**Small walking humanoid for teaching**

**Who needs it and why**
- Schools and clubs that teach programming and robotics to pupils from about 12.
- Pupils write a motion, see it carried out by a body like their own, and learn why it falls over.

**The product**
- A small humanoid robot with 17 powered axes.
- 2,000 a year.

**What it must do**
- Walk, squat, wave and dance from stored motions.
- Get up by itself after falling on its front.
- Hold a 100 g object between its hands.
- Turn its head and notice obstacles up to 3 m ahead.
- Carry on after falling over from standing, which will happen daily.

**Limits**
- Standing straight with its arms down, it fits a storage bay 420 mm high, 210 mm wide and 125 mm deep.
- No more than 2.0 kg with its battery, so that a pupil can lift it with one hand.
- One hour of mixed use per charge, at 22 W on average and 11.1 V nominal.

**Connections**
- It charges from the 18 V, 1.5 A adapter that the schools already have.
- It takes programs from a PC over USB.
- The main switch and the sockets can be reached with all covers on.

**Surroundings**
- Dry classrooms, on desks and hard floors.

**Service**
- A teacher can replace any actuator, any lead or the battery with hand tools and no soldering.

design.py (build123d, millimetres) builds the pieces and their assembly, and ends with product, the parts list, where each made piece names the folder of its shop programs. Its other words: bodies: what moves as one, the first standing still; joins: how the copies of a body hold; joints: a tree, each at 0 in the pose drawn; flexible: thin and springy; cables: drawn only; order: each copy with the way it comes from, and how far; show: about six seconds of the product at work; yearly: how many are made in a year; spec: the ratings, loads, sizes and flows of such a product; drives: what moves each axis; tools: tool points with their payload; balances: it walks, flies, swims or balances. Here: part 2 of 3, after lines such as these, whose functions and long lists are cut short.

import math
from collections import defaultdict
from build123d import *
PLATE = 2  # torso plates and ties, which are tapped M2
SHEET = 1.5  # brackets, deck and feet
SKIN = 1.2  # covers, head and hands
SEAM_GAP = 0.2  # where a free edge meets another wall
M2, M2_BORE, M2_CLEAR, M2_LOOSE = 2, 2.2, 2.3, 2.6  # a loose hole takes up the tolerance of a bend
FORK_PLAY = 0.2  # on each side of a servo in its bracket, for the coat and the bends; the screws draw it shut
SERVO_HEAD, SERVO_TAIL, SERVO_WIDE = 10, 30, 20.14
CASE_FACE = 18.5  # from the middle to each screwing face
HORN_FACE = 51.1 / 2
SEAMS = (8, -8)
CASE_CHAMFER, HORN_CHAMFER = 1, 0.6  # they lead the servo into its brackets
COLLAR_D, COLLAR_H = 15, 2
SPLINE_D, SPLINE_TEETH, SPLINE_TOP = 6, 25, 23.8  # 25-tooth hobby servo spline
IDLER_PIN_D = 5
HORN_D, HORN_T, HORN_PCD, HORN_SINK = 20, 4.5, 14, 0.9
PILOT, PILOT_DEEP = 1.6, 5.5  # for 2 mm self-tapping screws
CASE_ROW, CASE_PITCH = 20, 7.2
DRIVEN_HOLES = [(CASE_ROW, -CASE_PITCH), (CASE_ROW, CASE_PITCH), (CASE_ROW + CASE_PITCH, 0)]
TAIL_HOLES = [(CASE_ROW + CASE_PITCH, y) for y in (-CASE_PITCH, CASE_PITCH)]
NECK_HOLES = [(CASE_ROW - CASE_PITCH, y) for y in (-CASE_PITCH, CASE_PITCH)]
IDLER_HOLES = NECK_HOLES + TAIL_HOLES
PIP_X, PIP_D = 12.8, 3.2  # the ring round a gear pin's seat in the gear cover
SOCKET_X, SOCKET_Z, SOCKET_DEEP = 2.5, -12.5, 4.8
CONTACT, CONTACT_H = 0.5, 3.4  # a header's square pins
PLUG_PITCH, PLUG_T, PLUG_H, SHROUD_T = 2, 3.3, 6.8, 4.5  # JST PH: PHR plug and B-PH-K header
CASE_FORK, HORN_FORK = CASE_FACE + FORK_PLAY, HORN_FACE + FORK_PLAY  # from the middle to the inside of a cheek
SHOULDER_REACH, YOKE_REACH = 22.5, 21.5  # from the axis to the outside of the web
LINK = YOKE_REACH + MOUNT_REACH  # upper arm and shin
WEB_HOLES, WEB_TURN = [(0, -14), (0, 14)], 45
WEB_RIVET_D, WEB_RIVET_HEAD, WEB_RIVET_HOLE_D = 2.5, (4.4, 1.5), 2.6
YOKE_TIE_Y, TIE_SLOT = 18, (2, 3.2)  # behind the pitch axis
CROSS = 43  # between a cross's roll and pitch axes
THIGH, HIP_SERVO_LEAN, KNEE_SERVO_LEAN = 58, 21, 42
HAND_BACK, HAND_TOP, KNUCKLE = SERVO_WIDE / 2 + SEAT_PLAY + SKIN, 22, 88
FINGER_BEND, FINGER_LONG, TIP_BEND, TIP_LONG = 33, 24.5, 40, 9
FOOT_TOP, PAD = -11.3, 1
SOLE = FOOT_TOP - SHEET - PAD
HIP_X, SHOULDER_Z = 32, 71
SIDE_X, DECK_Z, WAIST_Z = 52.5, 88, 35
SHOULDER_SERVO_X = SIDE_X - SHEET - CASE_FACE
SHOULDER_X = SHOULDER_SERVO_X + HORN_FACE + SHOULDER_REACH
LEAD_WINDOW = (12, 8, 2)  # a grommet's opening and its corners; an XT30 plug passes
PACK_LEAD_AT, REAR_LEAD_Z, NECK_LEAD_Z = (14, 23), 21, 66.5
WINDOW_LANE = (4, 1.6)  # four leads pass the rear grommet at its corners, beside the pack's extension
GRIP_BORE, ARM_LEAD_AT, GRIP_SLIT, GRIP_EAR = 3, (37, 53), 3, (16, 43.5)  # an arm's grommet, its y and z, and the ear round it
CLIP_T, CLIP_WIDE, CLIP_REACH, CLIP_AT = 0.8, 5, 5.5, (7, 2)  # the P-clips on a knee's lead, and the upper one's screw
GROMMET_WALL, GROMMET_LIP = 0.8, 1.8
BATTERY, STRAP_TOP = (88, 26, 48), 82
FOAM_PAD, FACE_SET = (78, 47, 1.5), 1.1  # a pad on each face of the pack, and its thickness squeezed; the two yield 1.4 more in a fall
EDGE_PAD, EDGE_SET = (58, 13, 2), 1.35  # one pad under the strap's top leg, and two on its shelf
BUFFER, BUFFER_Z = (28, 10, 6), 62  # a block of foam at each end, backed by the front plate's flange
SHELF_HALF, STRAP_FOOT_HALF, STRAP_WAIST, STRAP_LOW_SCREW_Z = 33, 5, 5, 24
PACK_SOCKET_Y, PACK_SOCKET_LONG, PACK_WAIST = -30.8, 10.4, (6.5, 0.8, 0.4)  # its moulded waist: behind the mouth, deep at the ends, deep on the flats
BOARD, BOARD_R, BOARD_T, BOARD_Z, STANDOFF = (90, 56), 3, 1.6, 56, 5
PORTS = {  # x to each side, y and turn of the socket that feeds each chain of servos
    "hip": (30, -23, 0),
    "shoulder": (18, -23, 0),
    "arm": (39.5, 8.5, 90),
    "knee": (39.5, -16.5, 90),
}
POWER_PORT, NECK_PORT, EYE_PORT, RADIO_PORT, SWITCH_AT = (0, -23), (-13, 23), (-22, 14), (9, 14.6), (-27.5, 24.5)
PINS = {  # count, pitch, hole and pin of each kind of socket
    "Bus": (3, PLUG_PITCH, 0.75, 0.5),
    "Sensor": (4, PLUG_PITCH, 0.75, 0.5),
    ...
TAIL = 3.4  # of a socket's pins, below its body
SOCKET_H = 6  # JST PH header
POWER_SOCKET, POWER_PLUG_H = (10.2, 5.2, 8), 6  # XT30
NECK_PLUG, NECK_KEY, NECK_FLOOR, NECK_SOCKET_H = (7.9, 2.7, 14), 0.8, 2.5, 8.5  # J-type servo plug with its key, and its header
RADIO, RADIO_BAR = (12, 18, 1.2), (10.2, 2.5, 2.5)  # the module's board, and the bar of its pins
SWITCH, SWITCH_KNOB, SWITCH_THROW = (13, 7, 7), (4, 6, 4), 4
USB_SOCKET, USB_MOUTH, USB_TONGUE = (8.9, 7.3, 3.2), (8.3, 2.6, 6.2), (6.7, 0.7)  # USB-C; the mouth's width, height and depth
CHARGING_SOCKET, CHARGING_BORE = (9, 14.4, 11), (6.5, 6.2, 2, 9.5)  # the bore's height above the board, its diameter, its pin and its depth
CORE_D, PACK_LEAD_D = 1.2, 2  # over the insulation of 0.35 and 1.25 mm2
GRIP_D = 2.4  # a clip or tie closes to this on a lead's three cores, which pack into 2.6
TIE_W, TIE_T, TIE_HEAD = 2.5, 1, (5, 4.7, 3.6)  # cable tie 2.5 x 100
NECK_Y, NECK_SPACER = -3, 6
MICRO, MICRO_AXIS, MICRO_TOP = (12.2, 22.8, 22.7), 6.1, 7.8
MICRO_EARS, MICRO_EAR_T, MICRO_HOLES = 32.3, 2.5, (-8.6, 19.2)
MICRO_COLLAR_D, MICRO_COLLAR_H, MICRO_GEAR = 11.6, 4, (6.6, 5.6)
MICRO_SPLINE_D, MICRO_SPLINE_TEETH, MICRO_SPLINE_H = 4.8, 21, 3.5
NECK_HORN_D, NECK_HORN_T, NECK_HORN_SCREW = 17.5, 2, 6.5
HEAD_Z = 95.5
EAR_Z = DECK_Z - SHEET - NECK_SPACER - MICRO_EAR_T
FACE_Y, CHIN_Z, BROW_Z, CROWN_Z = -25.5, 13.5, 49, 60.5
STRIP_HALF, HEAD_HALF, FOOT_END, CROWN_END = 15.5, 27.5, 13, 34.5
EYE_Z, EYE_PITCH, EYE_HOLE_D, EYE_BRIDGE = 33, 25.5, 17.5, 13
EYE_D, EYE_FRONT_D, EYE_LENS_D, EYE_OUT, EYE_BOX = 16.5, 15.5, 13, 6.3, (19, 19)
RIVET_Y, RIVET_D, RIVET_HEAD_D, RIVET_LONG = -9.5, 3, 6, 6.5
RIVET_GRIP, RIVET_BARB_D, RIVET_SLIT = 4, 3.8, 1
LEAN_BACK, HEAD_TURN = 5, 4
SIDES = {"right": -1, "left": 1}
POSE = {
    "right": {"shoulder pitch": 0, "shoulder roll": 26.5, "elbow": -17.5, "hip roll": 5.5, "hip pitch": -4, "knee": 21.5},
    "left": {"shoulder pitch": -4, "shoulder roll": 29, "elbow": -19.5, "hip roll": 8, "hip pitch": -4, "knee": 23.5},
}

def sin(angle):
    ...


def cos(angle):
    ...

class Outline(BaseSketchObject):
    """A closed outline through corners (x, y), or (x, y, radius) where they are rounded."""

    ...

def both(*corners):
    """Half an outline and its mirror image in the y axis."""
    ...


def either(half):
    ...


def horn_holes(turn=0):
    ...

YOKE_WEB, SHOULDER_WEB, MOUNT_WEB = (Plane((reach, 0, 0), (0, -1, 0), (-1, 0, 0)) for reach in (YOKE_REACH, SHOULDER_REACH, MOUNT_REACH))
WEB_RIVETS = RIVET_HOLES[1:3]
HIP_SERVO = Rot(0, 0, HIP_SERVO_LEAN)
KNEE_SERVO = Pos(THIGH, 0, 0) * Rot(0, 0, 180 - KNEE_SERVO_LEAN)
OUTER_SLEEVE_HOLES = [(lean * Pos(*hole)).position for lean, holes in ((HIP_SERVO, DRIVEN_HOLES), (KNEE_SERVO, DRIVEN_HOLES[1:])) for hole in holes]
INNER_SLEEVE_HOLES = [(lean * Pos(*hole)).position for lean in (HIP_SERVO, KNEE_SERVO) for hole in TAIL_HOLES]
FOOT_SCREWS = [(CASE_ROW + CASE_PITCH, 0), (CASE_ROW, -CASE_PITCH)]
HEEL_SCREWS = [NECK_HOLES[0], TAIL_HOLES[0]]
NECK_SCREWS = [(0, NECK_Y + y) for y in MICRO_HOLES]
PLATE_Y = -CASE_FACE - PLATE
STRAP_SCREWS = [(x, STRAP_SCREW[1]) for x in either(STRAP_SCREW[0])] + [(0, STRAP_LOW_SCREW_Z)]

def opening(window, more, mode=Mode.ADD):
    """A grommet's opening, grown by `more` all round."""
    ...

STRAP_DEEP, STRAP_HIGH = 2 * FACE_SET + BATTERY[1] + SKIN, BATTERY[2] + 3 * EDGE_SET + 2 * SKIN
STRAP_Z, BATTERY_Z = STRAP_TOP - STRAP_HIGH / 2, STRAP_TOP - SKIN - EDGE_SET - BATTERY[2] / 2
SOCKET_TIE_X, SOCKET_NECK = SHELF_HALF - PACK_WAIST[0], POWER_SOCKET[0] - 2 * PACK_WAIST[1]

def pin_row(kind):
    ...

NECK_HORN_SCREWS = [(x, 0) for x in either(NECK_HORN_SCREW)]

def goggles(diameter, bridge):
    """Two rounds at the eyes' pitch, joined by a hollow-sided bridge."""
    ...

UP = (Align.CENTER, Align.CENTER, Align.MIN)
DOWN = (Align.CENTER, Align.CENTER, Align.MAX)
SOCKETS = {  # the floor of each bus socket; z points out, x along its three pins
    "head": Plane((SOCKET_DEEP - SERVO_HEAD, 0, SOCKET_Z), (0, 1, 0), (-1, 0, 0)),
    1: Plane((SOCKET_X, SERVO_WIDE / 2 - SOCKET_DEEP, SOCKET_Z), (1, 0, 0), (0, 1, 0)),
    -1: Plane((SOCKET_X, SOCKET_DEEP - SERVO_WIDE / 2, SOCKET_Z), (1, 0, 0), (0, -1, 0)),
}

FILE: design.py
def plug_section(pins, play=0):
    """A keyed PH plug's section."""
    wide = pins * PLUG_PITCH + 0.8
    with BuildSketch() as section:
        Rectangle(wide + 2 * play, PLUG_T + 2 * play)
        with Locations((0, PLUG_T / 2)):
            Rectangle(wide - 3.6 + 2 * play, SHROUD_T - PLUG_T + 2 * play)
    return section.sketch


def spline(diameter, teeth):
    return [((diameter / 2 - 0.3 * (k % 2)) * cos(k * 180 / teeth), (diameter / 2 - 0.3 * (k % 2)) * sin(k * 180 / teeth)) for k in range(2 * teeth)]


def make_servo_case():
    """Gear cover, middle and rear cover."""
    long, middle = SERVO_HEAD + SERVO_TAIL, (SERVO_TAIL - SERVO_HEAD) / 2
    corners = TAIL_HOLES + [(-CASE_PITCH, y) for y in either(CASE_PITCH)]
    with BuildPart() as case:
        with BuildSketch():
            with Locations((middle, 0)):
                RectangleRounded(long, SERVO_WIDE, 1.6)
        extrude(amount=CASE_FACE, both=True)
        chamfer(case.edges().group_by(Axis.Z)[0] + case.edges().group_by(Axis.Z)[-1], CASE_CHAMFER)
        for z in SEAMS:
            with BuildSketch(Plane.XY.offset(z)):
                with Locations((middle, 0)):
                    Rectangle(long + 1, SERVO_WIDE + 1)
                    RectangleRounded(long - 0.5, SERVO_WIDE - 0.5, 1.4, mode=Mode.SUBTRACT)
            extrude(amount=0.3, mode=Mode.SUBTRACT)
        Cylinder(COLLAR_D / 2, 2 * (CASE_FACE + COLLAR_H))
        Cylinder(IDLER_PIN_D / 2, HORN_FACE - HORN_SINK + 0.1, align=DOWN)
        with Locations((0, 0, CASE_FACE + COLLAR_H)):
            Cylinder(SPLINE_D / 2 + 0.04, 8, align=DOWN, mode=Mode.SUBTRACT)
        with Locations((0, 0, -HORN_FACE)):
            Cylinder(1.5, 9, align=UP, mode=Mode.SUBTRACT)
        with Locations(*[(x, y, CASE_FACE) for x, y in corners]):  # the four case screws, sunk in the gear cover
            Cylinder(2.1, 2.2, align=DOWN, mode=Mode.SUBTRACT)
        with Locations(*[(x, y, CASE_FACE - 2.2) for x, y in corners]):
            Cone(1.7, 1.3, 1.3, align=UP)
        with Locations(*[(x, y, CASE_FACE) for x, y in DRIVEN_HOLES]):
            Cylinder(PILOT / 2, PILOT_DEEP, align=DOWN, mode=Mode.SUBTRACT)
        with Locations(*[(x, y, -CASE_FACE) for x, y in IDLER_HOLES]):
            Cylinder(PILOT / 2, PILOT_DEEP, align=UP, mode=Mode.SUBTRACT)
        for socket in SOCKETS.values():
            extrude(socket * plug_section(3, 0.03), SOCKET_DEEP, dir=socket.z_dir, mode=Mode.SUBTRACT)
            with Locations(socket), GridLocations(PLUG_PITCH, 0, 3, 1):
                Box(CONTACT, CONTACT, CONTACT_H, align=UP)
        with BuildSketch(Plane.XY.offset(CASE_FACE)):
            with Locations((PIP_X, 0)):
                Circle(PIP_D / 2)
                Circle(PIP_D / 2 - 0.5, mode=Mode.SUBTRACT)
        extrude(amount=-0.3, mode=Mode.SUBTRACT)
    return case.part


def make_servo_output():
    collar = CASE_FACE + COLLAR_H
    with BuildPart() as output:
        with Locations((0, 0, collar)):
            Cylinder(SPLINE_D / 2, 7.95, align=DOWN)
        with BuildSketch(Plane.XY.offset(collar)):
            Outline(*spline(SPLINE_D, SPLINE_TEETH))
        extrude(amount=SPLINE_TOP - collar)
        with Locations((0, 0, SPLINE_TOP)):
            Cylinder(1.5, 7, align=DOWN, mode=Mode.SUBTRACT)
    return output.part


def horn(bore, sink):
    """A round horn with its face at z = HORN_FACE."""
    back = HORN_FACE - HORN_T
    with BuildPart() as disc:
        with BuildSketch(Plane.XZ):
            rim = [(HORN_D / 2 - HORN_CHAMFER, HORN_FACE), (HORN_D / 2, HORN_FACE - HORN_CHAMFER), (HORN_D / 2, HORN_FACE - 3), (HORN_D / 2 - 1, back)]
            Outline((sink / 2, HORN_FACE), *rim, (bore / 2, back), (bore / 2, HORN_FACE - HORN_SINK), (sink / 2, HORN_FACE - HORN_SINK))
        revolve(axis=Axis.Z)
        with horn_holes():
            Hole(PILOT / 2, HORN_FACE + 1)
    return disc.part


def make_driven_horn():
    blank = horn(3.2, 6.2)
    with BuildPart() as driven:
        add(blank)
        with BuildSketch(Plane.XY.offset(SPLINE_TOP)):
            Outline(*spline(SPLINE_D + 0.02, SPLINE_TEETH))
        extrude(amount=-HORN_T, mode=Mode.SUBTRACT)
    return driven.part


def make_idler_horn():
    return horn(IDLER_PIN_D + 0.1, 7.4)


def pan_screw(d, length, head_d, head_h, point=0):
    """A pan-head screw with a cross recess; `point` is the length of a self-tapping screw's tip."""
    tip = [(0.1 * d, -length), (d / 2, point - length)] if point else [(0.38 * d, -length), (d / 2, 0.12 * d - length)]
    with BuildPart() as screw:
        with BuildSketch(Plane.XZ):
            Outline((0, -length), *tip, (d / 2, 0), (head_d / 2, 0), (head_d / 2, head_h, 0.55 * head_h), (0, head_h))
        revolve(axis=Axis.Z)
        with Locations((0, 0, head_h)):
            for turn in (0, 90):
                Box(0.5 * head_d, 0.13 * head_d, 0.6 * head_h, rotation=(0, 0, turn), align=DOWN, mode=Mode.SUBTRACT)
    return screw.part


def make_tapping_screw():
    return pan_screw(2, 6, 3.8, 1.66, point=1.6)


def make_ear_screw():
    return pan_screw(M2, 5, 4, 1.6)


def make_short_screw():
    return pan_screw(M2, 4, 4, 1.6)


def make_long_screw():
    return pan_screw(M2, 6, 4, 1.6)


def make_horn_screw():
    return pan_screw(3, 6, 5.6, 2.4)


def make_idler_screw():
    pan = pan_screw(3, 6, 5, 2.2)
    with BuildPart() as screw:
        add(pan)
        Cylinder(3.5, 0.7, align=UP)
    return screw.part


def make_web_rivet():
    """A solid rivet as set, through two webs."""
    (head_d, head_h), grip = WEB_RIVET_HEAD, 2 * SHEET
    with BuildPart() as rivet:
        with BuildSketch(Plane.XZ):
            with BuildLine():
                Polyline((head_d / 2, 0), (WEB_RIVET_D / 2, 0), (WEB_RIVET_D / 2, -grip), (head_d / 2, -grip))
                TangentArc((0, -grip - head_h), (head_d / 2, -grip), tangent=(1, 0))
                Line((0, -grip - head_h), (0, head_h))
                TangentArc((0, head_h), (head_d / 2, 0), tangent=(1, 0))
            make_face()
        revolve(axis=Axis.Z)
    return rivet.part


def hexagon(height, stud=0):
    """M2 standoff, 4 across flats."""
    with BuildPart() as piece:
        with BuildSketch():
            RegularPolygon(2, 6, major_radius=False)
            Circle(M2 / 2, mode=Mode.SUBTRACT)
        extrude(amount=height)
        if stud:
            with Locations((0, 0, 1)):
                Cylinder(M2 / 2, stud + 1, align=DOWN)
    return piece.part


def make_neck_spacer():
    return hexagon(NECK_SPACER)


def make_board_standoff():
    return hexagon(STANDOFF, stud=3)


MICRO_COLLAR_Z = MICRO_TOP + MICRO_COLLAR_H


def make_neck_servo_case():
    wide, long, high = MICRO
    middle = long / 2 - MICRO_AXIS
    with BuildPart() as case:
        with BuildSketch(Plane.XY.offset(MICRO_TOP)):
            with Locations((0, middle)):
                RectangleRounded(wide, long, 0.6)
        extrude(amount=-high)
        with BuildSketch():
            with Locations((0, middle)):
                RectangleRounded(wide - 0.2, MICRO_EARS, 1)
            with Locations(*[(0, y) for y in MICRO_HOLES]):
                Circle(M2_BORE / 2, mode=Mode.SUBTRACT)
        extrude(amount=MICRO_EAR_T)
        with BuildSketch(Plane.XY.offset(MICRO_TOP)):
            Circle(MICRO_COLLAR_D / 2)
            with Locations((0, MICRO_GEAR[0])):
                Circle(MICRO_GEAR[1] / 2)
        extrude(amount=MICRO_COLLAR_H)
        with Locations((0, 0, MICRO_COLLAR_Z)):
            Cylinder(MICRO_SPLINE_D / 2 + 0.04, 5, align=DOWN, mode=Mode.SUBTRACT)
    return case.part


def make_neck_servo_output():
    with BuildPart() as output:
        with Locations((0, 0, MICRO_COLLAR_Z)):
            Cylinder(MICRO_SPLINE_D / 2, 4.95, align=DOWN)
        with BuildSketch(Plane.XY.offset(MICRO_COLLAR_Z)):
            Outline(*spline(MICRO_SPLINE_D, MICRO_SPLINE_TEETH))
        extrude(amount=MICRO_SPLINE_H)
        with Locations((0, 0, MICRO_COLLAR_Z + MICRO_SPLINE_H)):
            Cylinder(M2 / 2, 5, align=DOWN, mode=Mode.SUBTRACT)
    return output.part


def make_neck_horn():
    """A round horn with its face at z = 0, and two holes for the head's screws."""
    spline_top = EAR_Z + MICRO_COLLAR_Z + MICRO_SPLINE_H - HEAD_Z
    with BuildPart() as disc:
        Cylinder(NECK_HORN_D / 2, NECK_HORN_T, align=DOWN)
        Cylinder(3.3, MICRO_SPLINE_H - spline_top - 0.4, align=DOWN)
        with BuildSketch(Plane.XY.offset(spline_top)):
            Outline(*spline(MICRO_SPLINE_D + 0.02, MICRO_SPLINE_TEETH))
        extrude(amount=-MICRO_SPLINE_H, mode=Mode.SUBTRACT)
        Hole(M2_BORE / 2)
        with Locations(*NECK_HORN_SCREWS):
            Hole(M2_BORE / 2)
    return disc.part


# The eye module: z looks forward from the back of the face, y is up
EYE_HALF = HEAD_HALF - 2 * SKIN - SEAM_GAP - 0.1
EYE_SEAT, EYE_SINK = 0.8, 1.5


def make_eye_housing():
    high, deep = EYE_BOX
    with BuildPart() as housing:
        with BuildSketch(Plane.XZ):
            Outline(*both((EYE_HALF, 0, 2), (EYE_HALF, -deep, 1)))
        extrude(amount=high / 2, both=True)
        extrude(goggles(EYE_HOLE_D - 0.4, EYE_BRIDGE - 0.4), SKIN - 0.2, dir=(0, 0, 1))
        with Locations(*[(x, 0, -EYE_SEAT) for x in either(EYE_PITCH / 2)]):
            Cylinder(EYE_D / 2, 5, align=UP, mode=Mode.SUBTRACT)
        for way in (1, -1):
            with Locations(Plane((way * HEAD_HALF, 0, FACE_Y + SKIN - RIVET_Y), z_dir=(way, 0, 0))):
                Cylinder(RIVET_D / 2 + 0.05, RIVET_LONG, align=DOWN, mode=Mode.SUBTRACT)
                with Locations((0, 0, -RIVET_GRIP)):
                    Cylinder(RIVET_HEAD_D / 2, RIVET_GRIP, align=DOWN, mode=Mode.SUBTRACT)
        extrude(EYE_SOCKET * plug_section(4, 0.03), SOCKET_DEEP, dir=EYE_SOCKET.z_dir, mode=Mode.SUBTRACT)
    return housing.part


EYE_SOCKET = Plane((10, -4, SOCKET_DEEP - EYE_BOX[1]), (1, 0, 0), (0, 0, -1))


def make_eye_barrel():
    """A 40 kHz transducer in its collar."""
    top = SKIN + EYE_OUT
    with BuildPart() as barrel:
        with BuildSketch(Plane.XZ):
            mouth = [(EYE_LENS_D / 2, top), (EYE_LENS_D / 2, top - EYE_SINK), (0, top - EYE_SINK)]
            Outline((0, -EYE_SEAT), (EYE_D / 2, -EYE_SEAT), (EYE_D / 2, SKIN), (EYE_FRONT_D / 2, top, 0.6), *mouth)
        revolve(axis=Axis.Z)
    return barrel.part


def make_eye_screen():
    """The mesh that the barrel's LED lights."""
    with BuildPart() as screen:
        with Locations((0, 0, SKIN + EYE_OUT - EYE_SINK)):
            Cylinder(EYE_LENS_D / 2, 1, align=UP)
    return screen.part


def make_push_rivet():
    """Its split shank closes to go in, and its barb opens behind the housing's wall."""
    with BuildPart() as rivet:
        with BuildSketch(Plane.XZ):
            barb = [(0, -RIVET_LONG), (RIVET_D / 2 - 0.3, -RIVET_LONG), (RIVET_BARB_D / 2, -RIVET_GRIP - 0.3), (RIVET_BARB_D / 2, -RIVET_GRIP)]
            Outline(*barb, (RIVET_D / 2, -RIVET_GRIP), (RIVET_D / 2, 0), (RIVET_HEAD_D / 2, 0), (RIVET_HEAD_D / 2, 1.6, 1.4), (0, 1.6))
        revolve(axis=Axis.Z)
        Box(RIVET_SLIT, RIVET_HEAD_D, RIVET_LONG, align=DOWN, mode=Mode.SUBTRACT)
    return rivet.part


GROMMET_RINGS = ((GROMMET_WALL, 0, -PLATE), (GROMMET_LIP, 0, GROMMET_WALL), (GROMMET_LIP, -PLATE, -GROMMET_WALL))


def make_grommet():
    """It sits in a plate whose outer face is z = 0."""
    with BuildPart() as grommet:
        for more, z, high in GROMMET_RINGS:
            with BuildSketch(Plane.XY.offset(z)):
                opening(LEAD_WINDOW, more)
                opening(LEAD_WINDOW, 0, Mode.SUBTRACT)
            extrude(amount=high)
    return grommet.part


def make_arm_grommet():
    """Slit, so that it goes round an arm's lead. It guards the lead from the edge; the stop tie behind it takes the pull."""
    with BuildPart() as grommet:
        for more, z, high in GROMMET_RINGS:
            with BuildSketch(Plane.XY.offset(z)):
                Circle(GRIP_BORE / 2 + more)
                Circle(GRIP_BORE / 2, mode=Mode.SUBTRACT)
            extrude(amount=high)
    return grommet.part


CLIP_EYE = (CLIP_REACH, CLIP_T + GRIP_D / 2)


def make_harness_clip():
    """A P-clip, drawn closed: the screw is at the origin, and the lead runs along y."""
    end = -CLIP_WIDE / 2
    with BuildPart() as clip:
        with BuildSketch(Plane.XZ):
            Outline((end, 0), (CLIP_REACH, 0), (CLIP_REACH, 2 * CLIP_T), (end, 2 * CLIP_T))
            with Locations(CLIP_EYE):
                Circle(GRIP_D / 2 + CLIP_T)
                Circle(GRIP_D / 2, mode=Mode.SUBTRACT)
        extrude(amount=CLIP_WIDE / 2, both=True)
        Hole(M2_CLEAR / 2)
    return clip.part


def cable_tie(wide, high, low_r, high_r, head_z=0):
    """Drawn tight, with its tail cut off: its loop stands on z = 0 over its head, round something that runs along y."""
    with BuildPart() as tie:
        with Locations((0, 0, head_z)):
            Box(*TIE_HEAD, align=DOWN)
        chamfer(tie.edges(), 0.5)
        with BuildSketch(Plane.XZ):
            for more, mode in ((TIE_T, Mode.ADD), (0, Mode.SUBTRACT)):
                Outline(*both((wide / 2 + more, -more, low_r + more), (wide / 2 + more, high + more, high_r + more)), mode=mode)
        extrude(amount=TIE_W / 2, both=True)
    return tie.part


def make_yoke_tie():
    """Round a lead and the bar between two slots."""
    return cable_tie(GRIP_D, SHEET + GRIP_D, 0.05, GRIP_D / 2 - 0.1)


def make_stop_tie():
    """Round a lead alone: it can't pass the arm's grommet."""
    return cable_tie(GRIP_D, GRIP_D, GRIP_D / 2 - 0.1, GRIP_D / 2 - 0.1)


def make_socket_tie():
    """Round the pack socket's waist and the strip between the wing's notch and slot, with its head behind them."""
    return cable_tie(SKIN + POWER_SOCKET[1] - PACK_WAIST[2], SOCKET_NECK, 0.05, 0.05, -TIE_T)


def make_battery():
    long, thick, high = BATTERY
    with BuildPart() as pack:
        Box(long, high, thick, align=UP)
        fillet(pack.edges(), 2)
    return pack.part


def plug(pins):
    with BuildPart() as housing:
        extrude(plug_section(pins), PLUG_H - 1)
        with Locations((0, 0, PLUG_H)):
            Box(pins * PLUG_PITCH + 1.8, SHROUD_T, 1, align=DOWN)
        with GridLocations(PLUG_PITCH, 0, pins, 1):
            Box(CONTACT + 0.1, CONTACT + 0.1, CONTACT_H + 0.5, align=UP, mode=Mode.SUBTRACT)
    return housing.part


def with_tails(body, kind):
    """A socket with the pins that are soldered in the board."""
    with BuildPart() as soldered:
        add(body)
        with pin_row(kind):
            Cylinder(PINS[kind][3] / 2, TAIL, align=DOWN)
    return soldered.part


def socket(kind):
    """A PH header; its floor lies SOCKET_DEEP under its mouth."""
    pins = PINS[kind][0]
    with BuildPart() as shroud:
        Box(pins * PLUG_PITCH + 1.9, SHROUD_T, SOCKET_H, align=UP)
        extrude(Plane.XY.offset(SOCKET_H - SOCKET_DEEP) * plug_section(pins, 0.03), SOCKET_DEEP, mode=Mode.SUBTRACT)
    return with_tails(shroud.part, kind)


def make_bus_plug():
    return plug(3)


def make_sensor_plug():
    return plug(4)


def make_bus_socket():
    return socket("Bus")


def make_sensor_socket():
    return socket("Sensor")


def power_section(less):
    """An XT30's section, keyed by one pointed end."""
    x, y = POWER_SOCKET[0] / 2 - less, POWER_SOCKET[1] / 2 - less
    return (-x, -y), (x - 1.3, -y), (x, 1.3 - y), (x, y - 1.3), (x - 1.3, y), (-x, y)


def power_shroud(long):
    with BuildPart() as shroud:
        with BuildSketch():
            Outline(*power_section(0))
        extrude(amount=long)
        with BuildSketch(Plane.XY.offset(long)):
            Outline(*power_section(0.6))
        extrude(amount=-SOCKET_DEEP, mode=Mode.SUBTRACT)
    return shroud.part


def make_power_socket():
    return with_tails(power_shroud(POWER_SOCKET[2]), "Power")


def make_pack_socket():
    """The lead socket has a moulded waist to grip it by."""
    shroud, (behind, _, deep) = power_shroud(PACK_SOCKET_LONG), PACK_WAIST
    with BuildPart() as socket:
        add(shroud)
        with BuildSketch(Plane.XY.offset(PACK_SOCKET_LONG - behind)):
            Rectangle(*POWER_SOCKET[:2])
            Rectangle(SOCKET_NECK, POWER_SOCKET[1] - 2 * deep, mode=Mode.SUBTRACT)
        extrude(amount=TIE_W / 2 + 0.05, both=True, mode=Mode.SUBTRACT)
    return socket.part


def make_power_plug():
    """Its shoulder, at z = 0, stops on the shroud's mouth."""
    with BuildPart() as housing:
        with BuildSketch():
            Outline(*power_section(0))
        extrude(amount=POWER_PLUG_H)
        with BuildSketch():
            Outline(*power_section(0.62))
        extrude(amount=-SOCKET_DEEP + 0.2)
    return housing.part

def neck_section(play):
    """A servo plug's section, with the key along one edge."""
    x, y = NECK_PLUG[0] / 2 + play, NECK_PLUG[1] / 2 + play
    key = x - NECK_KEY - 2 * play
    return (-x, -y), (x, -y), (x, y + NECK_KEY), (key, y + NECK_KEY), (key, y), (-x, y)


def make_neck_plug():
    with BuildPart() as housing:
        with BuildSketch():
            Outline(*neck_section(0))
        extrude(amount=NECK_PLUG[2])
    return housing.part


def make_neck_socket():
    with BuildPart() as shroud:
        Box(NECK_PLUG[0] + 2 * NECK_KEY, NECK_PLUG[1] + 3 * NECK_KEY, NECK_SOCKET_H, align=UP)
        with BuildSketch(Plane.XY.offset(NECK_FLOOR)):
            Outline(*neck_section(0.03))
        extrude(amount=NECK_SOCKET_H, mode=Mode.SUBTRACT)
    return with_tails(shroud.part, "Neck")


def make_radio():
    """The bar of its pins stands on z = 0; its aerial, at the +y end, looks out of the open top of the back cover."""
    (wide, long, thick), bar = RADIO, RADIO_BAR[2]
    with BuildPart() as module:
        Box(*RADIO_BAR, align=UP)
        with Locations((0, long / 2 - bar, bar)):
            Box(wide, long, thick, align=UP)
        with Locations((0, long / 2 - 2 * bar + 1, bar + thick)):
            Box(wide - 3, long / 2, 1.5, align=UP)
    return with_tails(module.part, "Radio")


def make_usb_socket():
    """It lies on z = 0 and looks to +y, like the charging socket."""
    (wide, long, high), (mouth, gap, deep) = USB_SOCKET, USB_MOUTH
    with BuildPart() as shell:
        Box(wide, long, high, align=UP)
        with BuildSketch(Plane.XZ.offset(-long / 2)):
            with Locations((0, high / 2)):
                RectangleRounded(mouth, gap, 1.2)
                Rectangle(*USB_TONGUE, mode=Mode.SUBTRACT)
        extrude(amount=deep, mode=Mode.SUBTRACT)
    return with_tails(shell.part, "USB")


def make_charging_socket():
    (wide, long, high), (up, bore, pin, deep) = CHARGING_SOCKET, CHARGING_BORE
    with BuildPart() as jack:
        Box(wide, long, high, align=UP)
        with BuildSketch(Plane.XZ.offset(-long / 2)):
            with Locations((0, up)):
                Circle(bore / 2)
                Circle(pin / 2, mode=Mode.SUBTRACT)
        extrude(amount=deep, mode=Mode.SUBTRACT)
    return with_tails(jack.part, "Charging")


def make_switch_frame():
    """A right-angle slide switch: it lies on z = 0 and its knob points to +y."""
    long, deep, high = SWITCH
    with BuildPart() as frame:
        Box(long, deep, high, align=UP)
        with Locations((0, deep / 2, high / 2)):
            Box(SWITCH_KNOB[0] + SWITCH_THROW, 4, SWITCH_KNOB[2], mode=Mode.SUBTRACT)
    return frame.part


def make_switch_knob():
    wide, long, high = SWITCH_KNOB
    with BuildPart() as knob:
        with Locations((SWITCH_THROW / 2, SWITCH[1] / 2 + long / 2 - 1, SWITCH[2] / 2)):
            Box(wide, long + 2, high)
        chamfer(knob.edges().group_by(Axis.Y)[-1], 0.5)
    return knob.part


# ---- Where everything stands, and the order in which it goes together

places, bodies, frames = defaultdict(list), defaultdict(list, torso=[]), {}
joints, drives, joins, tools, cables = [], [], [], [], []
X, Y, Z = Vector(1, 0, 0), Vector(0, 1, 0), Vector(0, 0, 1)
TURNED = Rot(180, 0, 0)

# The controller's limits, from the straight pose. Roll counts outward, pitch backward.
LIMITS = {
    "head pan": (-90, 90),
    "shoulder pitch": (-120, 120),
    "shoulder roll": (0, 170),
    "elbow": (-100, 100),
    "hip roll": (-15, 60),
    "hip pitch": (-87, 45),  # further forward, the sleeve meets the cross
    "knee": (-30, 110),  # past straight to get up: folded on its fingertips, the robot then has its weight about 14 behind its toes
    "ankle pitch": (-60, 60),
    "ankle roll": (-30, 22),  # further out, the servo's tail meets the cross
}
# The controller swings these joints right in only once the hand or the other leg is out of the way
CLEARED_BY = {
    "shoulder roll": {"{own} elbow": 40},
    "elbow": {"{own} shoulder roll": 60},
    "hip roll": {"{other} hip roll": 15, "{own} shoulder roll": 60, "{other} shoulder roll": 60},
}
MID_PLATE = CASE_FACE + PLATE / 2


def through(link_name, point, direction, long):
    """Where a lead enters and leaves a clip, tie or grommet."""
    return [(link_name, Vector(point) + Vector(direction) * u, direction) for u in either(long / 2)]


# On the left side: a knee's lead is clipped to the rear plate, and to the idler face of the hip pitch servo by its spare rear screw hole
PELVIS_CLIP = Pos(CLIP_AT[0], -PLATE_Y, CLIP_AT[1]) * Rot(-90, 0, 0)
THIGH_CLIP = Rot(-HIP_SERVO_LEAN, 0, 0) * Plane((-CASE_FACE, CASE_PITCH, -NECK_HOLES[0][0]), Y, -X).location
GRIP_X = SIDE_X - SKIN - PLATE - GROMMET_WALL  # the inner face of an arm's grommet
YOKE_TIE = (SHEET - SHOULDER_REACH + GRIP_D / 2, YOKE_TIE_Y, 0)


def through_clip(link_name, clip):
    eye = clip * Pos(CLIP_EYE[0], 0, CLIP_EYE[1])
    return through(link_name, eye.position, (eye * Pos(Y)).position - eye.position, CLIP_WIDE)


WAYS = {
    "hip roll": [
        ("torso", (22.5, 49, 27.5), (-1, 0.3, -0.7)),
        ("torso", (6.5, 36, 18.5), (-0.4, -1, -0.1)),
        ("torso", (WINDOW_LANE[0], MID_PLATE, REAR_LEAD_Z - WINDOW_LANE[1]), -Y),
        ("torso", (7, 10.5, 11.5), (0.5, -0.2, -1)),
    ],
    "hip pitch": [
        ("hip", (3, 10.5, -19), (1, -0.5, -0.6)),
        ("hip", (12.5, -7, -9.5), (-0.5, -1, -0.3)),
        ("hip", (3.5, -9.5, -17), (-1, 1, -1)),
        ("hip", (1.5, 6, -23.5), (-0.7, 1, -0.3)),
        ("thigh", (-9, 7.5, 17.5), (-1, -0.3, -0.6)),
    ],
    "knee": [
        ("torso", (32, 42.5, 37), (-1, 0.1, -0.2)),
        ("torso", (17.5, 30, 20), (-0.5, -0.7, -1)),
        *through_clip("torso", PELVIS_CLIP),
        ("hip", (-23.5, 32.5, -15.5), (-0.2, 0.9, -1)),
        ("hip", (-24, 39, -44), (0.2, -1, -1)),
        *through_clip("thigh", THIGH_CLIP),
        ("thigh", (-15, 10, -38), (0.4, 0.2, -1)),
    ],
    "ankle pitch": [
        ("thigh", (-8.5, 12.5, -71.5), (1, 0.3, -0.3)),
        ("shin", (5.5, 6.5, -13.5), (1, -0.6, 0)),
        ("shin", (8.5, 1, -15), (-0.1, -1, -0.4)),
        ("shin", (4.5, -3.5, -18), (-1, -0.2, -0.5)),
        ("shin", (-2.5, 7, -25.5), (-0.2, 1, -0.3)),
        ("shin", (-7, 18, -37.5), (-0.2, 0.4, -1)),
    ],
    "ankle roll": [
        ("ankle", (-2.5, 4, -20.5), (1, -0.1, -0.7)),
        ("ankle", (2.5, 7, -24.5), (0.5, 1, -0.5)),
        ("ankle", (0, 16, -26.5), (-1, 0.8, 0)),
        ("foot", (-19.5, 17, 6.5), (0.1, -0.7, -1)),
    ],
    "shoulder pitch": [
        ("torso", (13.5, 45.5, 29), (-1, 0.4, -1)),
        ("torso", (4.5, 37.5, 21.5), (-0.2, -1, -0.2)),
        ("torso", (WINDOW_LANE[0], MID_PLATE, REAR_LEAD_Z + WINDOW_LANE[1]), -Y),
        ("torso", (9.5, 10.5, 29.5), (0.5, -0.4, 1)),
        ("torso", (18, 19, 58.5), (0.2, 0.2, 1)),
    ],
    "shoulder roll": [
        ("torso", (32, 49.5, 58.5), (-0.2, 0.2, -1)),
        ("torso", (33, 47.5, 52), (0.7, -1, -1)),
        *through("torso", (GRIP_X + 0.5, *ARM_LEAD_AT), X, 6),
        ("torso", (61.5, 33.5, 35.5), (-0.1, 0.8, -1)),
        ("torso", (60, 52, 45.5), (-0.3, 0, 1)),
        ("torso", (59, 49, 55.5), (0, -0.7, 1)),
        ("shoulder", (YOKE_TIE[0], HORN_FORK + SHEET, 0), -Y),
        *through("shoulder", YOKE_TIE, -Y, TIE_W),
        ("shoulder", (-14.5, 3.5, 1), (-0.2, -1, 0.8)),
        ("upper arm", (-5, 4, 19.5), (0.6, 1, 0.3)),
    ],
    "elbow": [
        ("upper arm", (-16.5, 6.5, -23), (0.6, -0.3, -1)),
        ("upper arm", (-8.5, 3, -31.5), (1, 0, -0.3)),
        ("upper arm", (4, -9.5, -43), (-0.8, -1, -0.2)),
        ("upper arm", (-2.5, -11.5, -43.5), (-1, 0.3, 0)),
        ("upper arm", (-6.5, -7, -43), (-0.2, 1, 0.1)),
        ("forearm", (-0.5, 8, 18.5), (0.1, 1, -0.3)),
    ],
    "eyes": [
        ("torso", (23, 46, 75), (0, 0.4, 1)),
        ("torso", (19, 40, 86), (-0.6, -1, 0.6)),
        ("torso", (7, 25, 94.5), (-0.7, -1, 1)),
        ("head", (7, 16, 19), (0.2, -0.7, 1)),
    ],
    "neck": [
        ("torso", (5.5, 50.5, 79.5), (-1, 0.2, 0.2)),
        ("torso", (-2.5, 41, 84), (0.1, -1, 0.4)),
        ("torso", (3, 28.5, 88), (0.2, -1, -0.2)),
        ("torso", (3, 22.5, 80), (-0.1, 0, -1)),
        ("torso", (1.5, 23.5, 72.5), (-0.2, -0.1, -1)),
    ],
    "pack": [("torso", (-48, -30.5, 31.5), (-0.4, 0, 1))],
    "extension": [
        ("torso", (1, 50.5, 26), (0.1, 0.3, -1)),
        ("torso", (2, 40, 9.5), (0.1, -1, -0.1)),
        ("torso", (0, MID_PLATE, REAR_LEAD_Z), -Y),
        ("torso", (PACK_LEAD_AT[0], -MID_PLATE, PACK_LEAD_AT[1]), -Y),
        ("torso", (3.5, -34, 23.5), (-1, -0.5, 0.6)),
    ],
}
PACK_LEAD_Z, PACK_LEAD_DEEP = 44, 7.75  # where the lead leaves the pack's end: its height, and its way from the pack's rear face


def frame(at, x, z):
    return Plane(at, x, z).location


def spot(place, point=(0, 0, 0)):
    return (place * Pos(*point)).position


def aim(place, direction):
    return (spot(place, direction) - spot(place)).normalized()


def copy(piece, body, place):
    places[piece].append(place)
    bodies[body].append(f"{piece}-{len(places[piece])}")
    return bodies[body][-1]


def put(names, place=None, direction=Z, travel=40):
    names = [names] if isinstance(names, str) else names
    return {"put": names, "from": aim(place, direction), "travel": travel} if place else {"put": names}


def screws(piece, body, face, spots):
    """Screws or rivets whose heads bear on the xy plane of `face`."""
    return put([copy(piece, body, face * Pos(x, y)) for x, y, *_ in spots], face, Z, 8)


def case_screws(body, place, driven, idler, outside=FORK_PLAY + SHEET):
    """Self-tapping screws through a bracket, whose `outside` lies so far from a servo's two faces."""
    sides = ((place, driven), (place * TURNED, [(x, -y) for x, y, *_ in idler]))
    return [screws("Tapping screw", body, side * Pos(0, 0, CASE_FACE + outside), holes) for side, holes in sides if holes]


PLUGS = {  # how high each kind of plug stops in its socket, and how far above that its lead leaves it
    "Bus": (SOCKET_H - SOCKET_DEEP, PLUG_H),
    "Sensor": (SOCKET_H - SOCKET_DEEP, PLUG_H),
    "Neck": (NECK_FLOOR, NECK_PLUG[2]),
    "Power": (POWER_SOCKET[2], POWER_PLUG_H),
}


def plug_in(kind, body, stop):
    """Gives a plug's step, and its lead's end: the body, the place where the lead leaves along z, and the pitch of its cores."""
    return put(copy(f"{kind} plug", body, stop), stop, Z, 5 if kind == "Bus" else 6), (body, stop * Pos(0, 0, PLUGS[kind][1]), PINS[kind][1])


class Servo:
    """A bus servo at `place` on `body`; its horns turn with the bracket at `bracket` on `horn_body`."""

    def __init__(self, body, place, horn_body, bracket, idler=True):
        self.body, self.place, self.horn_body, self.bracket = body, place, horn_body, bracket
        self.case, self.output = copy("Servo case", body, place), copy("Servo output", horn_body, bracket)
        self.horns = [copy("Driven horn", horn_body, bracket)] + [copy("Idler horn", horn_body, bracket * TURNED) for _ in range(idler)]
        self.unit = [self.case, self.output, *self.horns]
        self.leads = {}

    def plugs(self, *sockets):
        steps = []
        for key in sockets:
            step, self.leads[key] = plug_in("Bus", self.body, self.place * SOCKETS[key].location)
            steps.append(step)
        return steps

    def horn_screws(self):
        forked, floor = len(self.horns) > 1, HORN_FACE - HORN_SINK
        pattern, cheek = [hole.position for hole in horn_holes().local_locations], Pos(0, 0, (HORN_FORK if forked else HORN_FACE) + SHEET)
        steps = [screws("Tapping screw", self.horn_body, self.bracket * cheek, pattern)]
        steps.append(screws("Horn screw", self.horn_body, self.bracket * Pos(0, 0, floor), [(0, 0)]))
        if forked:
            steps.append(screws("Tapping screw", self.horn_body, self.bracket * TURNED * cheek, pattern))
            steps.append(screws("Idler screw", self.body, self.place * TURNED * Pos(0, 0, floor + 0.1), [(0, 0)]))
        return steps

    def drives(self, side, joint, on, moves, axis, angle):
        name, span = f"{side} {joint}", [round(limit - angle, 1) for limit in LIMITS[joint]]
        joints.append({"name": name, "type": "hinge", "on": on, "moves": moves, "at": spot(self.place), "axis": axis, "range": span})
        other = next(s for s in SIDES if s != side)
        if joint in CLEARED_BY:
            joints[-1]["after"] = {first.format(own=side, other=other): turn for first, turn in CLEARED_BY[joint].items()}
        drives.append({"joint": name, "by": [self.case, self.output], "rated": 0.55, "peak": 1.67, "speed": 300, "brake": False})


def link(servo, side):
    """An upper arm or shin: yoke and mount web to web, and the servo in the mount, whose notch looks inward on an arm and backward on a shin."""
    body, place = servo.body, servo.place
    return [
        put(copy("Servo mount" if side == "left" else "Right servo mount", body, place)),
        put(copy("Yoke", body, place * Pos(LINK, 0, 0) * Rot(0, 0, 180)), place, X, 10),
        screws("Web rivet", body, place * MOUNT_WEB.offset(SHEET).location, [(SIDES[side] * x, y) for x, y in WEB_RIVETS]),
        put(servo.unit, place, -X, 30),
        *case_screws(body, place, DRIVEN_HOLES, IDLER_HOLES),
    ]


def on_side(place, s):
    """The place of a symmetric piece on the left side, or of its twin on the right."""
    flip = lambda v: Vector(s * v.X, v.Y, v.Z)
    return frame(flip(place.position), flip(aim(place, X)), flip(aim(place, Z)))


def clip_on(body, place, screw):
    return [put(copy("Harness clip", body, place), place, Z, 10), screws(screw, body, place * Pos(0, 0, 2 * CLIP_T), [(0, 0)])]


def tie_on(piece, body, place, *held):
    """A cable tie, drawn tight where it sits."""
    name = copy(piece, body, place)
    joins.extend([name, other, "tie"] for other in held)
    return {"put": [name], "in_place": "tied"}


def leg_frames(torso, side):
    """Hip cross, thigh, shin, ankle cross and foot, and the two ankle angles that level the sole."""
    s, pose = SIDES[side], POSE[side]
    hip = torso * Pos(s * HIP_X, 0, 0) * Rot(0, -s * pose["hip roll"], 0)
    thigh = hip * Pos(0, 0, -CROSS) * Rot(pose["hip pitch"], 0, 0)
    shin = thigh * Pos(0, 0, -THIGH) * Rot(pose["knee"], 0, 0)
    up = aim(shin.inverse(), Z)
    pitch, roll = math.degrees(math.atan2(-up.Y, up.Z)), -s * math.degrees(math.asin(up.X))
    ankle = shin * Pos(0, 0, -LINK) * Rot(pitch, 0, 0)
    return hip, thigh, shin, ankle, ankle * Pos(0, 0, -CROSS) * Rot(0, -s * roll, 0), pitch, roll


def standing():
    lean = Rot(-LEAN_BACK, 0, 0)
    for _ in range(3):
        right, left = (spot(leg_frames(lean, side)[4]) for side in SIDES)
        lean = Rot(0, math.degrees(math.atan2(left.Z - right.Z, left.X - right.X)), 0) * lean
    return Pos(0, 0, -right.Z - SOLE) * lean


TORSO = standing()
ABOUT = Rot(0, 0, 180)
FRONT, REAR = TORSO * frame((0, PLATE_Y, 0), X, -Y), TORSO * frame((0, -PLATE_Y, 0), -X, Y)
BOARD_PLACE = REAR * Pos(0, BOARD_Z, STANDOFF)
board_steps, board_plugs = [put(copy("Controller board", "torso", BOARD_PLACE))], []
frames["torso"] = TORSO


def on_board(pieces, x, y, turn=0):
    place = BOARD_PLACE * Pos(x, y, BOARD_T) * Rot(0, 0, turn)
    names = [copy(piece, "torso", place) for piece in pieces]
    board_steps.append(put(names, place, Z, 10))
    joins.append([names[0], "Controller board-1", "solder"])
    return place


def port(x, y, turn=0, kind="Bus"):
    """A socket on the controller with its plug."""
    step, end = plug_in(kind, "torso", on_board([f"{kind} socket"], x, y, turn) * Pos(0, 0, PLUGS[kind][0]))
    board_plugs.append(step)
    return end


def limb_port(name, s):
    x, *rest = PORTS[name]
    return port(-s * x, *rest)


def lead(name, start, end, side="left", cores=("black",) * 3, d=CORE_D):
    """A lead along its way. Its cores lie in a bundle, and at an end that has a pitch they spread into a row."""
    s, count = SIDES[side], len(cores)
    way = [(start[0], start[1].position, aim(start[1], Z))]
    for link_name, (x, y, z), (u, v, w) in WAYS[name]:
        body = link_name if link_name in frames else f"{side} {link_name}"
        way.append((body, spot(frames[body], (s * x, y, z)), aim(frames[body], (s * u, v, w))))
    way.append((end[0], end[1].position, aim(end[1], -Z)))
    across = [aim(start[1], X)]
    for (_, _, before), (_, _, after) in zip(way, way[1:]):
        turn = before.cross(after)
        across.append(across[-1].rotate(Axis((0, 0, 0), turn), before.get_angle(after)) if turn.length > 1e-6 else across[-1])
    row = aim(end[1], X)
    if len(set(cores)) == 1 and across[-1].dot(row) < 0:
        row = -row
    twist = across[-1].get_signed_angle(row, way[-1][2]) / (len(way) - 1)
    across = [u.rotate(Axis((0, 0, 0), v), k * twist) for k, (u, (_, _, v)) in enumerate(zip(across, way))]
    for k, colour in enumerate(cores):
        pin = k - (count - 1) / 2
        angle, radius = pin * 360 / count, d / 2 / sin(180 / count)
        shifts = [(u * sin(angle) + v.cross(u) * cos(angle)) * radius for u, (_, _, v) in zip(across, way)]
        for at, pitch in ((0, start[2]), (-1, end[2])):
            shifts[at] = across[at] * pin * pitch if pitch else shifts[at]
        through = [[body, point + shift, direction] for (body, point, direction), shift in zip(way, shifts)]
        cables.append({"d": d, "finish": f"{colour} plastic", "through": through})


def build_leg(side):
    """Gives the hip roll servo, which goes into the torso, and the steps that build the leg and hang it on that servo."""
    s, pose = SIDES[side], POSE[side]
    hip, thigh, shin, ankle, foot, pitch, roll = leg_frames(TORSO, side)
    b_hip, b_thigh, b_shin, b_ankle, b_foot = (f"{side} {name}" for name in ("hip", "thigh", "shin", "ankle", "foot"))
    frames.update({b_hip: hip, b_thigh: thigh, b_shin: shin, b_ankle: ankle, b_foot: foot})
    sleeve, outward = thigh * frame((0, 0, 0), -Z, -X), TURNED if s > 0 else Pos()
    hip_cross, ankle_cross = hip * frame((0, 0, 0), -Z, -Y), ankle * frame((0, 0, 0), -Z, s * X)

    hip_roll = Servo("torso", TORSO * frame((s * HIP_X, 0, 0), Z, -Y), b_hip, hip_cross)
    hip_pitch = Servo(b_thigh, sleeve * HIP_SERVO * outward, b_hip, hip * frame((0, 0, -CROSS), Z, s * X))
    knee = Servo(b_thigh, sleeve * KNEE_SERVO * outward, b_shin, shin * frame((0, 0, 0), -Z, s * X))
    ankle_pitch = Servo(b_shin, shin * frame((0, 0, -LINK), Z, s * X), b_ankle, ankle_cross)
    ankle_roll = Servo(b_foot, foot * frame((0, 0, 0), s * X, -Y), b_ankle, ankle * frame((0, 0, -CROSS), Z, -Y))
    hip_roll.drives(side, "hip roll", "torso", b_hip, aim(hip, -s * Y), pose["hip roll"])
    hip_pitch.drives(side, "hip pitch", b_hip, b_thigh, aim(thigh, X), pose["hip pitch"])
    knee.drives(side, "knee", b_thigh, b_shin, aim(shin, X), pose["knee"])
    ankle_pitch.drives(side, "ankle pitch", b_shin, b_ankle, aim(ankle, X), pitch)
    ankle_roll.drives(side, "ankle roll", b_ankle, b_foot, aim(foot, -s * Y), roll)

    plate = copy(f"{side.title()} foot", b_foot, foot)
    pad = copy("Sole pad", b_foot, foot * (Pos(0, 0, SOLE) if s > 0 else Pos(0, 0, SOLE + PAD) * Rot(0, 180, 0)))
    joins.append([pad, plate, "glue"])
    foot_steps = [
        put(plate),
        put(pad, foot, -Z, 10),
        put(ankle_roll.unit, foot, Z, 30),
        *case_screws(b_foot, ankle_roll.place, *([(x, s * y) for x, y in holes] for holes in (FOOT_SCREWS, HEEL_SCREWS))),
        *ankle_roll.plugs("head"),
    ]
    thigh_steps = [
        put(copy("Thigh sleeve", b_thigh, sleeve)),
        put(hip_pitch.unit, sleeve * HIP_SERVO, -Y, 30),
        put(knee.unit, knee.place, -X, 30),
        *case_screws(b_thigh, sleeve * outward, *([(p.X, -s * p.Y) for p in holes] for holes in (OUTER_SLEEVE_HOLES, INNER_SLEEVE_HOLES))),
        *knee.plugs("head"),
    ]
    # Each lead is plugged in at one end first, and its other plug is passed through the eye once the joint is closed
    leg_steps = [
        *link(ankle_pitch, side),
        {"group": b_thigh, "steps": thigh_steps},
        put(f"@{b_thigh}", shin, Z, 40),
        *knee.horn_screws(),
        *ankle_pitch.plugs(-s),
        put(copy("Cross", b_hip, hip_cross), hip, Z, 40),
        *hip_pitch.horn_screws(),
        put(copy("Cross", b_ankle, ankle_cross), ankle, -Z, 40),
        *ankle_pitch.horn_screws(),
        {"group": b_foot, "steps": foot_steps},
        put(f"@{b_foot}", foot, -Z, 40),
        *ankle_roll.horn_screws(),
        *ankle_pitch.plugs("head"),
    ]
    # The knee's lead goes into the thigh's clip while a driver still reaches the idler face, and into the rear plate's once the leg hangs
    thigh_steps += [*knee.plugs(-s), *clip_on(b_thigh, thigh * on_side(THIGH_CLIP, s), "Clip screw")]
    steps = [*hip_roll.plugs("head", s), {"group": f"{side} leg", "steps": leg_steps}, put(f"@{side} leg", hip, -Z, 40), *hip_roll.horn_screws()]
    steps += [*hip_pitch.plugs("head"), *clip_on("torso", TORSO * on_side(PELVIS_CLIP, s), "Short screw")]

    # Two chains of plug-in leads: one for the hip's two servos, one for knee and ankle
    lead("hip roll", limb_port("hip", s), hip_roll.leads[s], side)
    lead("hip pitch", hip_roll.leads["head"], hip_pitch.leads["head"], side)
    lead("knee", limb_port("knee", s), knee.leads[-s], side)
    lead("ankle pitch", knee.leads["head"], ankle_pitch.leads[-s], side)
    lead("ankle roll", ankle_pitch.leads["head"], ankle_roll.leads["head"], side)
    return hip_roll, steps


def build_arm(side):
    """Gives the steps that fix the shoulder pitch servo in the deck, that set the grommet and stop on the arm's lead, and that hang the arm on."""
    s, pose = SIDES[side], POSE[side]
    b_shoulder, b_upper, b_fore = (f"{side} {name}" for name in ("shoulder", "upper arm", "forearm"))
    shoulder = TORSO * Pos(s * SHOULDER_X, 0, SHOULDER_Z) * Rot(pose["shoulder pitch"], 0, 0)
    upper = shoulder * Rot(0, -s * pose["shoulder roll"], 0)
    fore = upper * Pos(0, 0, -LINK) * Rot(0, -s * pose["elbow"], 0)
    frames.update({b_shoulder: shoulder, b_upper: upper, b_fore: fore})
    yoke, hanging = shoulder * frame((0, 0, 0), -s * X, -Y), frame((0, 0, 0), -Z, -Y)

    web = shoulder * frame((s * (SHOULDER_SERVO_X - SHOULDER_X), 0, 0), -Z, s * X) * Rot(0, 0, WEB_TURN)
    pitch = Servo("torso", TORSO * frame((s * SHOULDER_SERVO_X, 0, SHOULDER_Z), -Z, s * X), b_shoulder, web, idler=False)
    roll = Servo(b_upper, upper * hanging, b_shoulder, yoke)
    elbow = Servo(b_fore, fore * hanging, b_upper, upper * frame((0, 0, -LINK), Z, -Y))
    pitch.drives(side, "shoulder pitch", "torso", b_shoulder, aim(shoulder, X), pose["shoulder pitch"])
    roll.drives(side, "shoulder roll", b_shoulder, b_upper, aim(upper, -s * Y), pose["shoulder roll"])
    elbow.drives(side, "elbow", b_upper, b_fore, aim(fore, -s * Y), pose["elbow"])

    tie_steps = [
        put([pitch.case, pitch.output]),
        put(copy("Shoulder tie", "torso", TORSO if s > 0 else TORSO * ABOUT), TORSO, -s * X, 30),
        *case_screws("torso", pitch.place, [], IDLER_HOLES, PLATE),
        *pitch.plugs(s),
    ]
    inside = [
        {"group": f"{side} shoulder servo", "steps": tie_steps},
        {"put": [f"@{side} shoulder servo"], "path": [aim(TORSO, -s * X) * 7, aim(TORSO, -Z) * 60]},
        *case_screws("torso", pitch.place, DRIVEN_HOLES[2:], [], SHEET),
    ]
    hand = copy("Hand", b_fore, elbow.place if s > 0 else elbow.place * TURNED)
    tools.append({"on": hand, "at": spot(fore, (-s * 8, 0, -KNUCKLE - FINGER_LONG + 2)), "payload_kg": 0.1})
    fore_steps = [put(elbow.unit), put(hand, fore, s * X, 30), *case_screws(b_fore, elbow.place, DRIVEN_HOLES[2:], TAIL_HOLES, FORK_PLAY + SKIN)]
    fore_steps += elbow.plugs("head")
    arm_steps = [*link(roll, side), {"group": b_fore, "steps": fore_steps}, put(f"@{b_fore}", upper, -Z, 40), *elbow.horn_screws(), *roll.plugs(-s)]
    bracket = copy("Shoulder yoke", b_shoulder, yoke)
    tie = tie_on("Yoke tie", b_shoulder, shoulder * frame((-s * SHOULDER_REACH, YOKE_TIE_Y, 0), Z, s * X), bracket)
    steps = [
        put(pitch.horns, TORSO, s * X, 10),
        {"group": b_shoulder, "steps": [put(bracket), tie]},
        put(f"@{b_shoulder}", TORSO, s * X, 10),
        *pitch.horn_screws(),
        {"group": f"{side} arm", "steps": arm_steps},
        put(f"@{side} arm", shoulder, s * X, 40),
        *roll.horn_screws(),
        *roll.plugs("head"),
    ]

    # The arm's lead is held at the torso and on the yoke, and its slack hangs in a loop beside the back cover. The elbow is chained on
    ear = TORSO * frame((s * (SIDE_X - SKIN), *ARM_LEAD_AT), Z, s * X)
    grommet = copy("Arm grommet", "torso", ear)
    joins.append([grommet, "Rear plate-1", "snap"])
    stop = TORSO * frame((s * (GRIP_X - TIE_HEAD[1] / 2), ARM_LEAD_AT[0] + GRIP_D / 2, ARM_LEAD_AT[1]), Z, -Y)
    lead("shoulder pitch", limb_port("shoulder", s), pitch.leads[s], side)
    lead("shoulder roll", limb_port("arm", s), roll.leads["head"], side)
    lead("elbow", roll.leads[-s], elbow.leads["head"], side)
    return inside, [put(grommet, ear, Z, 6), tie_on("Stop tie", "torso", stop)], steps


def build_head():
    """Gives the steps that fix the neck servo under the deck, and those that set the head on it."""
    neck = TORSO * Pos(0, NECK_Y, EAR_Z)
    head = TORSO * Pos(0, NECK_Y, HEAD_Z) * Rot(0, 0, HEAD_TURN)
    frames["head"] = head
    case, output = copy("Neck servo case", "torso", neck), copy("Neck servo output", "head", neck * Rot(0, 0, HEAD_TURN))
    span = [limit - HEAD_TURN for limit in LIMITS["head pan"]]
    joints.append({"name": "head pan", "type": "hinge", "on": "torso", "moves": "head", "at": spot(head), "axis": aim(head, Z), "range": span})
    drives.append({"joint": "head pan", "by": [case, output], "rated": 0.06, "peak": 0.18, "speed": 500, "brake": False})
    ears = [(0, y) for y in MICRO_HOLES]
    servo_steps = [put([case, output]), put([copy("Neck spacer", "torso", neck * Pos(x, y, MICRO_EAR_T)) for x, y in ears], neck, Z, 10)]
    servo_steps.append(screws("Ear screw", "torso", neck * Rot(0, 180, 0), ears))
    inside = [{"group": "neck servo", "steps": servo_steps}, put("@neck servo", TORSO, -Z, 60)]
    inside.append(screws("Short screw", "torso", TORSO * Pos(0, 0, DECK_Z), NECK_SCREWS))
    eyes = head * frame((0, FACE_Y + SKIN, EYE_Z), X, -Y)
    shell, housing = copy("Head shell", "head", head), copy("Eye housing", "head", eyes)
    barrels = [copy(piece, "head", eyes * Pos(x, 0)) for piece in ("Eye barrel", "Eye screen") for x in either(EYE_PITCH / 2)]
    head_steps = [put(shell), put(copy("Neck horn", "head", head), head, -Z, 10)]
    head_steps += [screws("Short screw", "head", head * Pos(0, 0, -NECK_HORN_T) * TURNED, NECK_HORN_SCREWS), put([housing, *barrels], head, Y, 70)]
    for way in (1, -1):
        rivet = copy("Push rivet", "head", head * frame((way * HEAD_HALF, RIVET_Y, EYE_Z), Y, way * X))
        head_steps.append(put(rivet, head, way * X, 10))
        joins.append([rivet, housing, "snap"])
    step, eye_lead = plug_in("Sensor", "head", eyes * EYE_SOCKET.location)
    # The head goes on the spline with its horn, and one screw, driven through the crown, holds both
    steps = [{"group": "head", "steps": [*head_steps, step]}, put("@head", head, Z, 10), screws("Long screw", "head", head * Pos(0, 0, SKIN), [(0, 0)])]

    outlet = ("torso", TORSO * frame((0, NECK_Y + MICRO[1] - MICRO_AXIS, NECK_LEAD_Z), X, Y), CORE_D)
    lead("eyes", port(*EYE_PORT, kind="Sensor"), eye_lead, cores=("black",) * 4)
    lead("neck", port(*NECK_PORT, kind="Neck"), outlet, cores=("orange", "red", "brown"))
    return inside, steps


def plate_in(piece, place, face, windows):
    """A torso plate goes on with its grommets in it."""
    plate, grommets = copy(piece, "torso", place), [copy("Grommet", "torso", face * Pos(*at)) for at in windows]
    joins.extend([grommet, plate, "snap"] for grommet in grommets)
    return [{"group": piece.lower(), "steps": [put(plate), put(grommets, face, Z, 6)]}, put(f"@{piece.lower()}", face, Z, 30)]


def build_battery():
    """The pack between its pads and buffers, under its strap. It plugs into an extension from the controller."""
    place = FRONT * Pos(0, BATTERY_Z, FACE_SET)
    pad, pack, strap = copy("Battery pad", "torso", FRONT * Pos(0, BATTERY_Z)), copy("Battery", "torso", place), copy("Battery strap", "torso", TORSO)
    outer_pad = copy("Battery pad", "torso", place * Pos(0, 0, BATTERY[1]))
    joins.extend([[pad, "Front plate-1", "glue"], [outer_pad, pack, "glue"]])
    steps = []
    for s in SIDES.values():
        flange = FRONT * frame((s * (SIDE_X - SKIN - PLATE), BUFFER_Z, PLATE + BUFFER[1] / 2), Y, -s * X)
        steps.append(put(copy("Battery buffer", "torso", flange), flange, Z, 10))
        joins.append([*steps[-1]["put"], "Front plate-1", "glue"])

    # The extension's socket is tied under the shelf's wing, where the pack is unplugged without a tool. The tie (80 N) lies in the socket's waist
    # and in the wing's notch and slot, and so takes the 30 N of mating and of parting
    under = STRAP_TOP - STRAP_HIGH
    pair = TORSO * frame((-SHELF_HALF, PACK_SOCKET_Y, under - POWER_SOCKET[1] / 2), -Y, -X)
    socket_place = pair * Pos(0, 0, -PACK_SOCKET_LONG)
    tie = TORSO * frame((-SOCKET_TIE_X, PACK_SOCKET_Y + SOCKET_NECK / 2, under + (SKIN - POWER_SOCKET[1] + PACK_WAIST[2]) / 2), Z, -Y)
    strap_steps = [put(strap), put(copy("Pack socket", "torso", socket_place), TORSO, -Z, 10), tie_on("Socket tie", "torso", tie, "Pack socket-1", strap)]

    # The shelf's first pad ends at the tie, and the second runs over both
    for way, x, layer in ((1, 0, 0), (-1, SHELF_HALF - EDGE_PAD[0] / 2 + 0.5, 0), (-1, 0, 1)):
        leg = FRONT * frame((x, STRAP_Z + way * (STRAP_HIGH / 2 - SKIN - layer * EDGE_SET), FACE_SET + BATTERY[1] / 2), X, -way * Y)
        below = strap_steps[-1]["put"][0] if layer else strap
        strap_steps.append(put(copy("Strap pad", "torso", leg), leg, Z, 10))
        joins.append([*strap_steps[-1]["put"], below, "glue"])
    step, pack_plug = plug_in("Power", "torso", pair)
    steps += [put(name, FRONT, Z, 25) for name in (pad, pack, outer_pad)] + [{"group": "strap", "steps": strap_steps}, put("@strap", FRONT, Z, 35)]
    steps += [screws("Short screw", "torso", FRONT * Pos(0, 0, SKIN), STRAP_SCREWS), step]
    cells = ("torso", place * frame((-BATTERY[0] / 2, PACK_LEAD_Z - BATTERY_Z, PACK_LEAD_DEEP), Z, (-1, -1, 0)), PACK_LEAD_D)
    lead("pack", pack_plug, cells, cores=("red", "black"), d=PACK_LEAD_D)
    lead("extension", port(*POWER_PORT, kind="Power"), ("torso", socket_place * TURNED, PINS["Power"][1]), cores=("red", "black"), d=PACK_LEAD_D)
    return steps
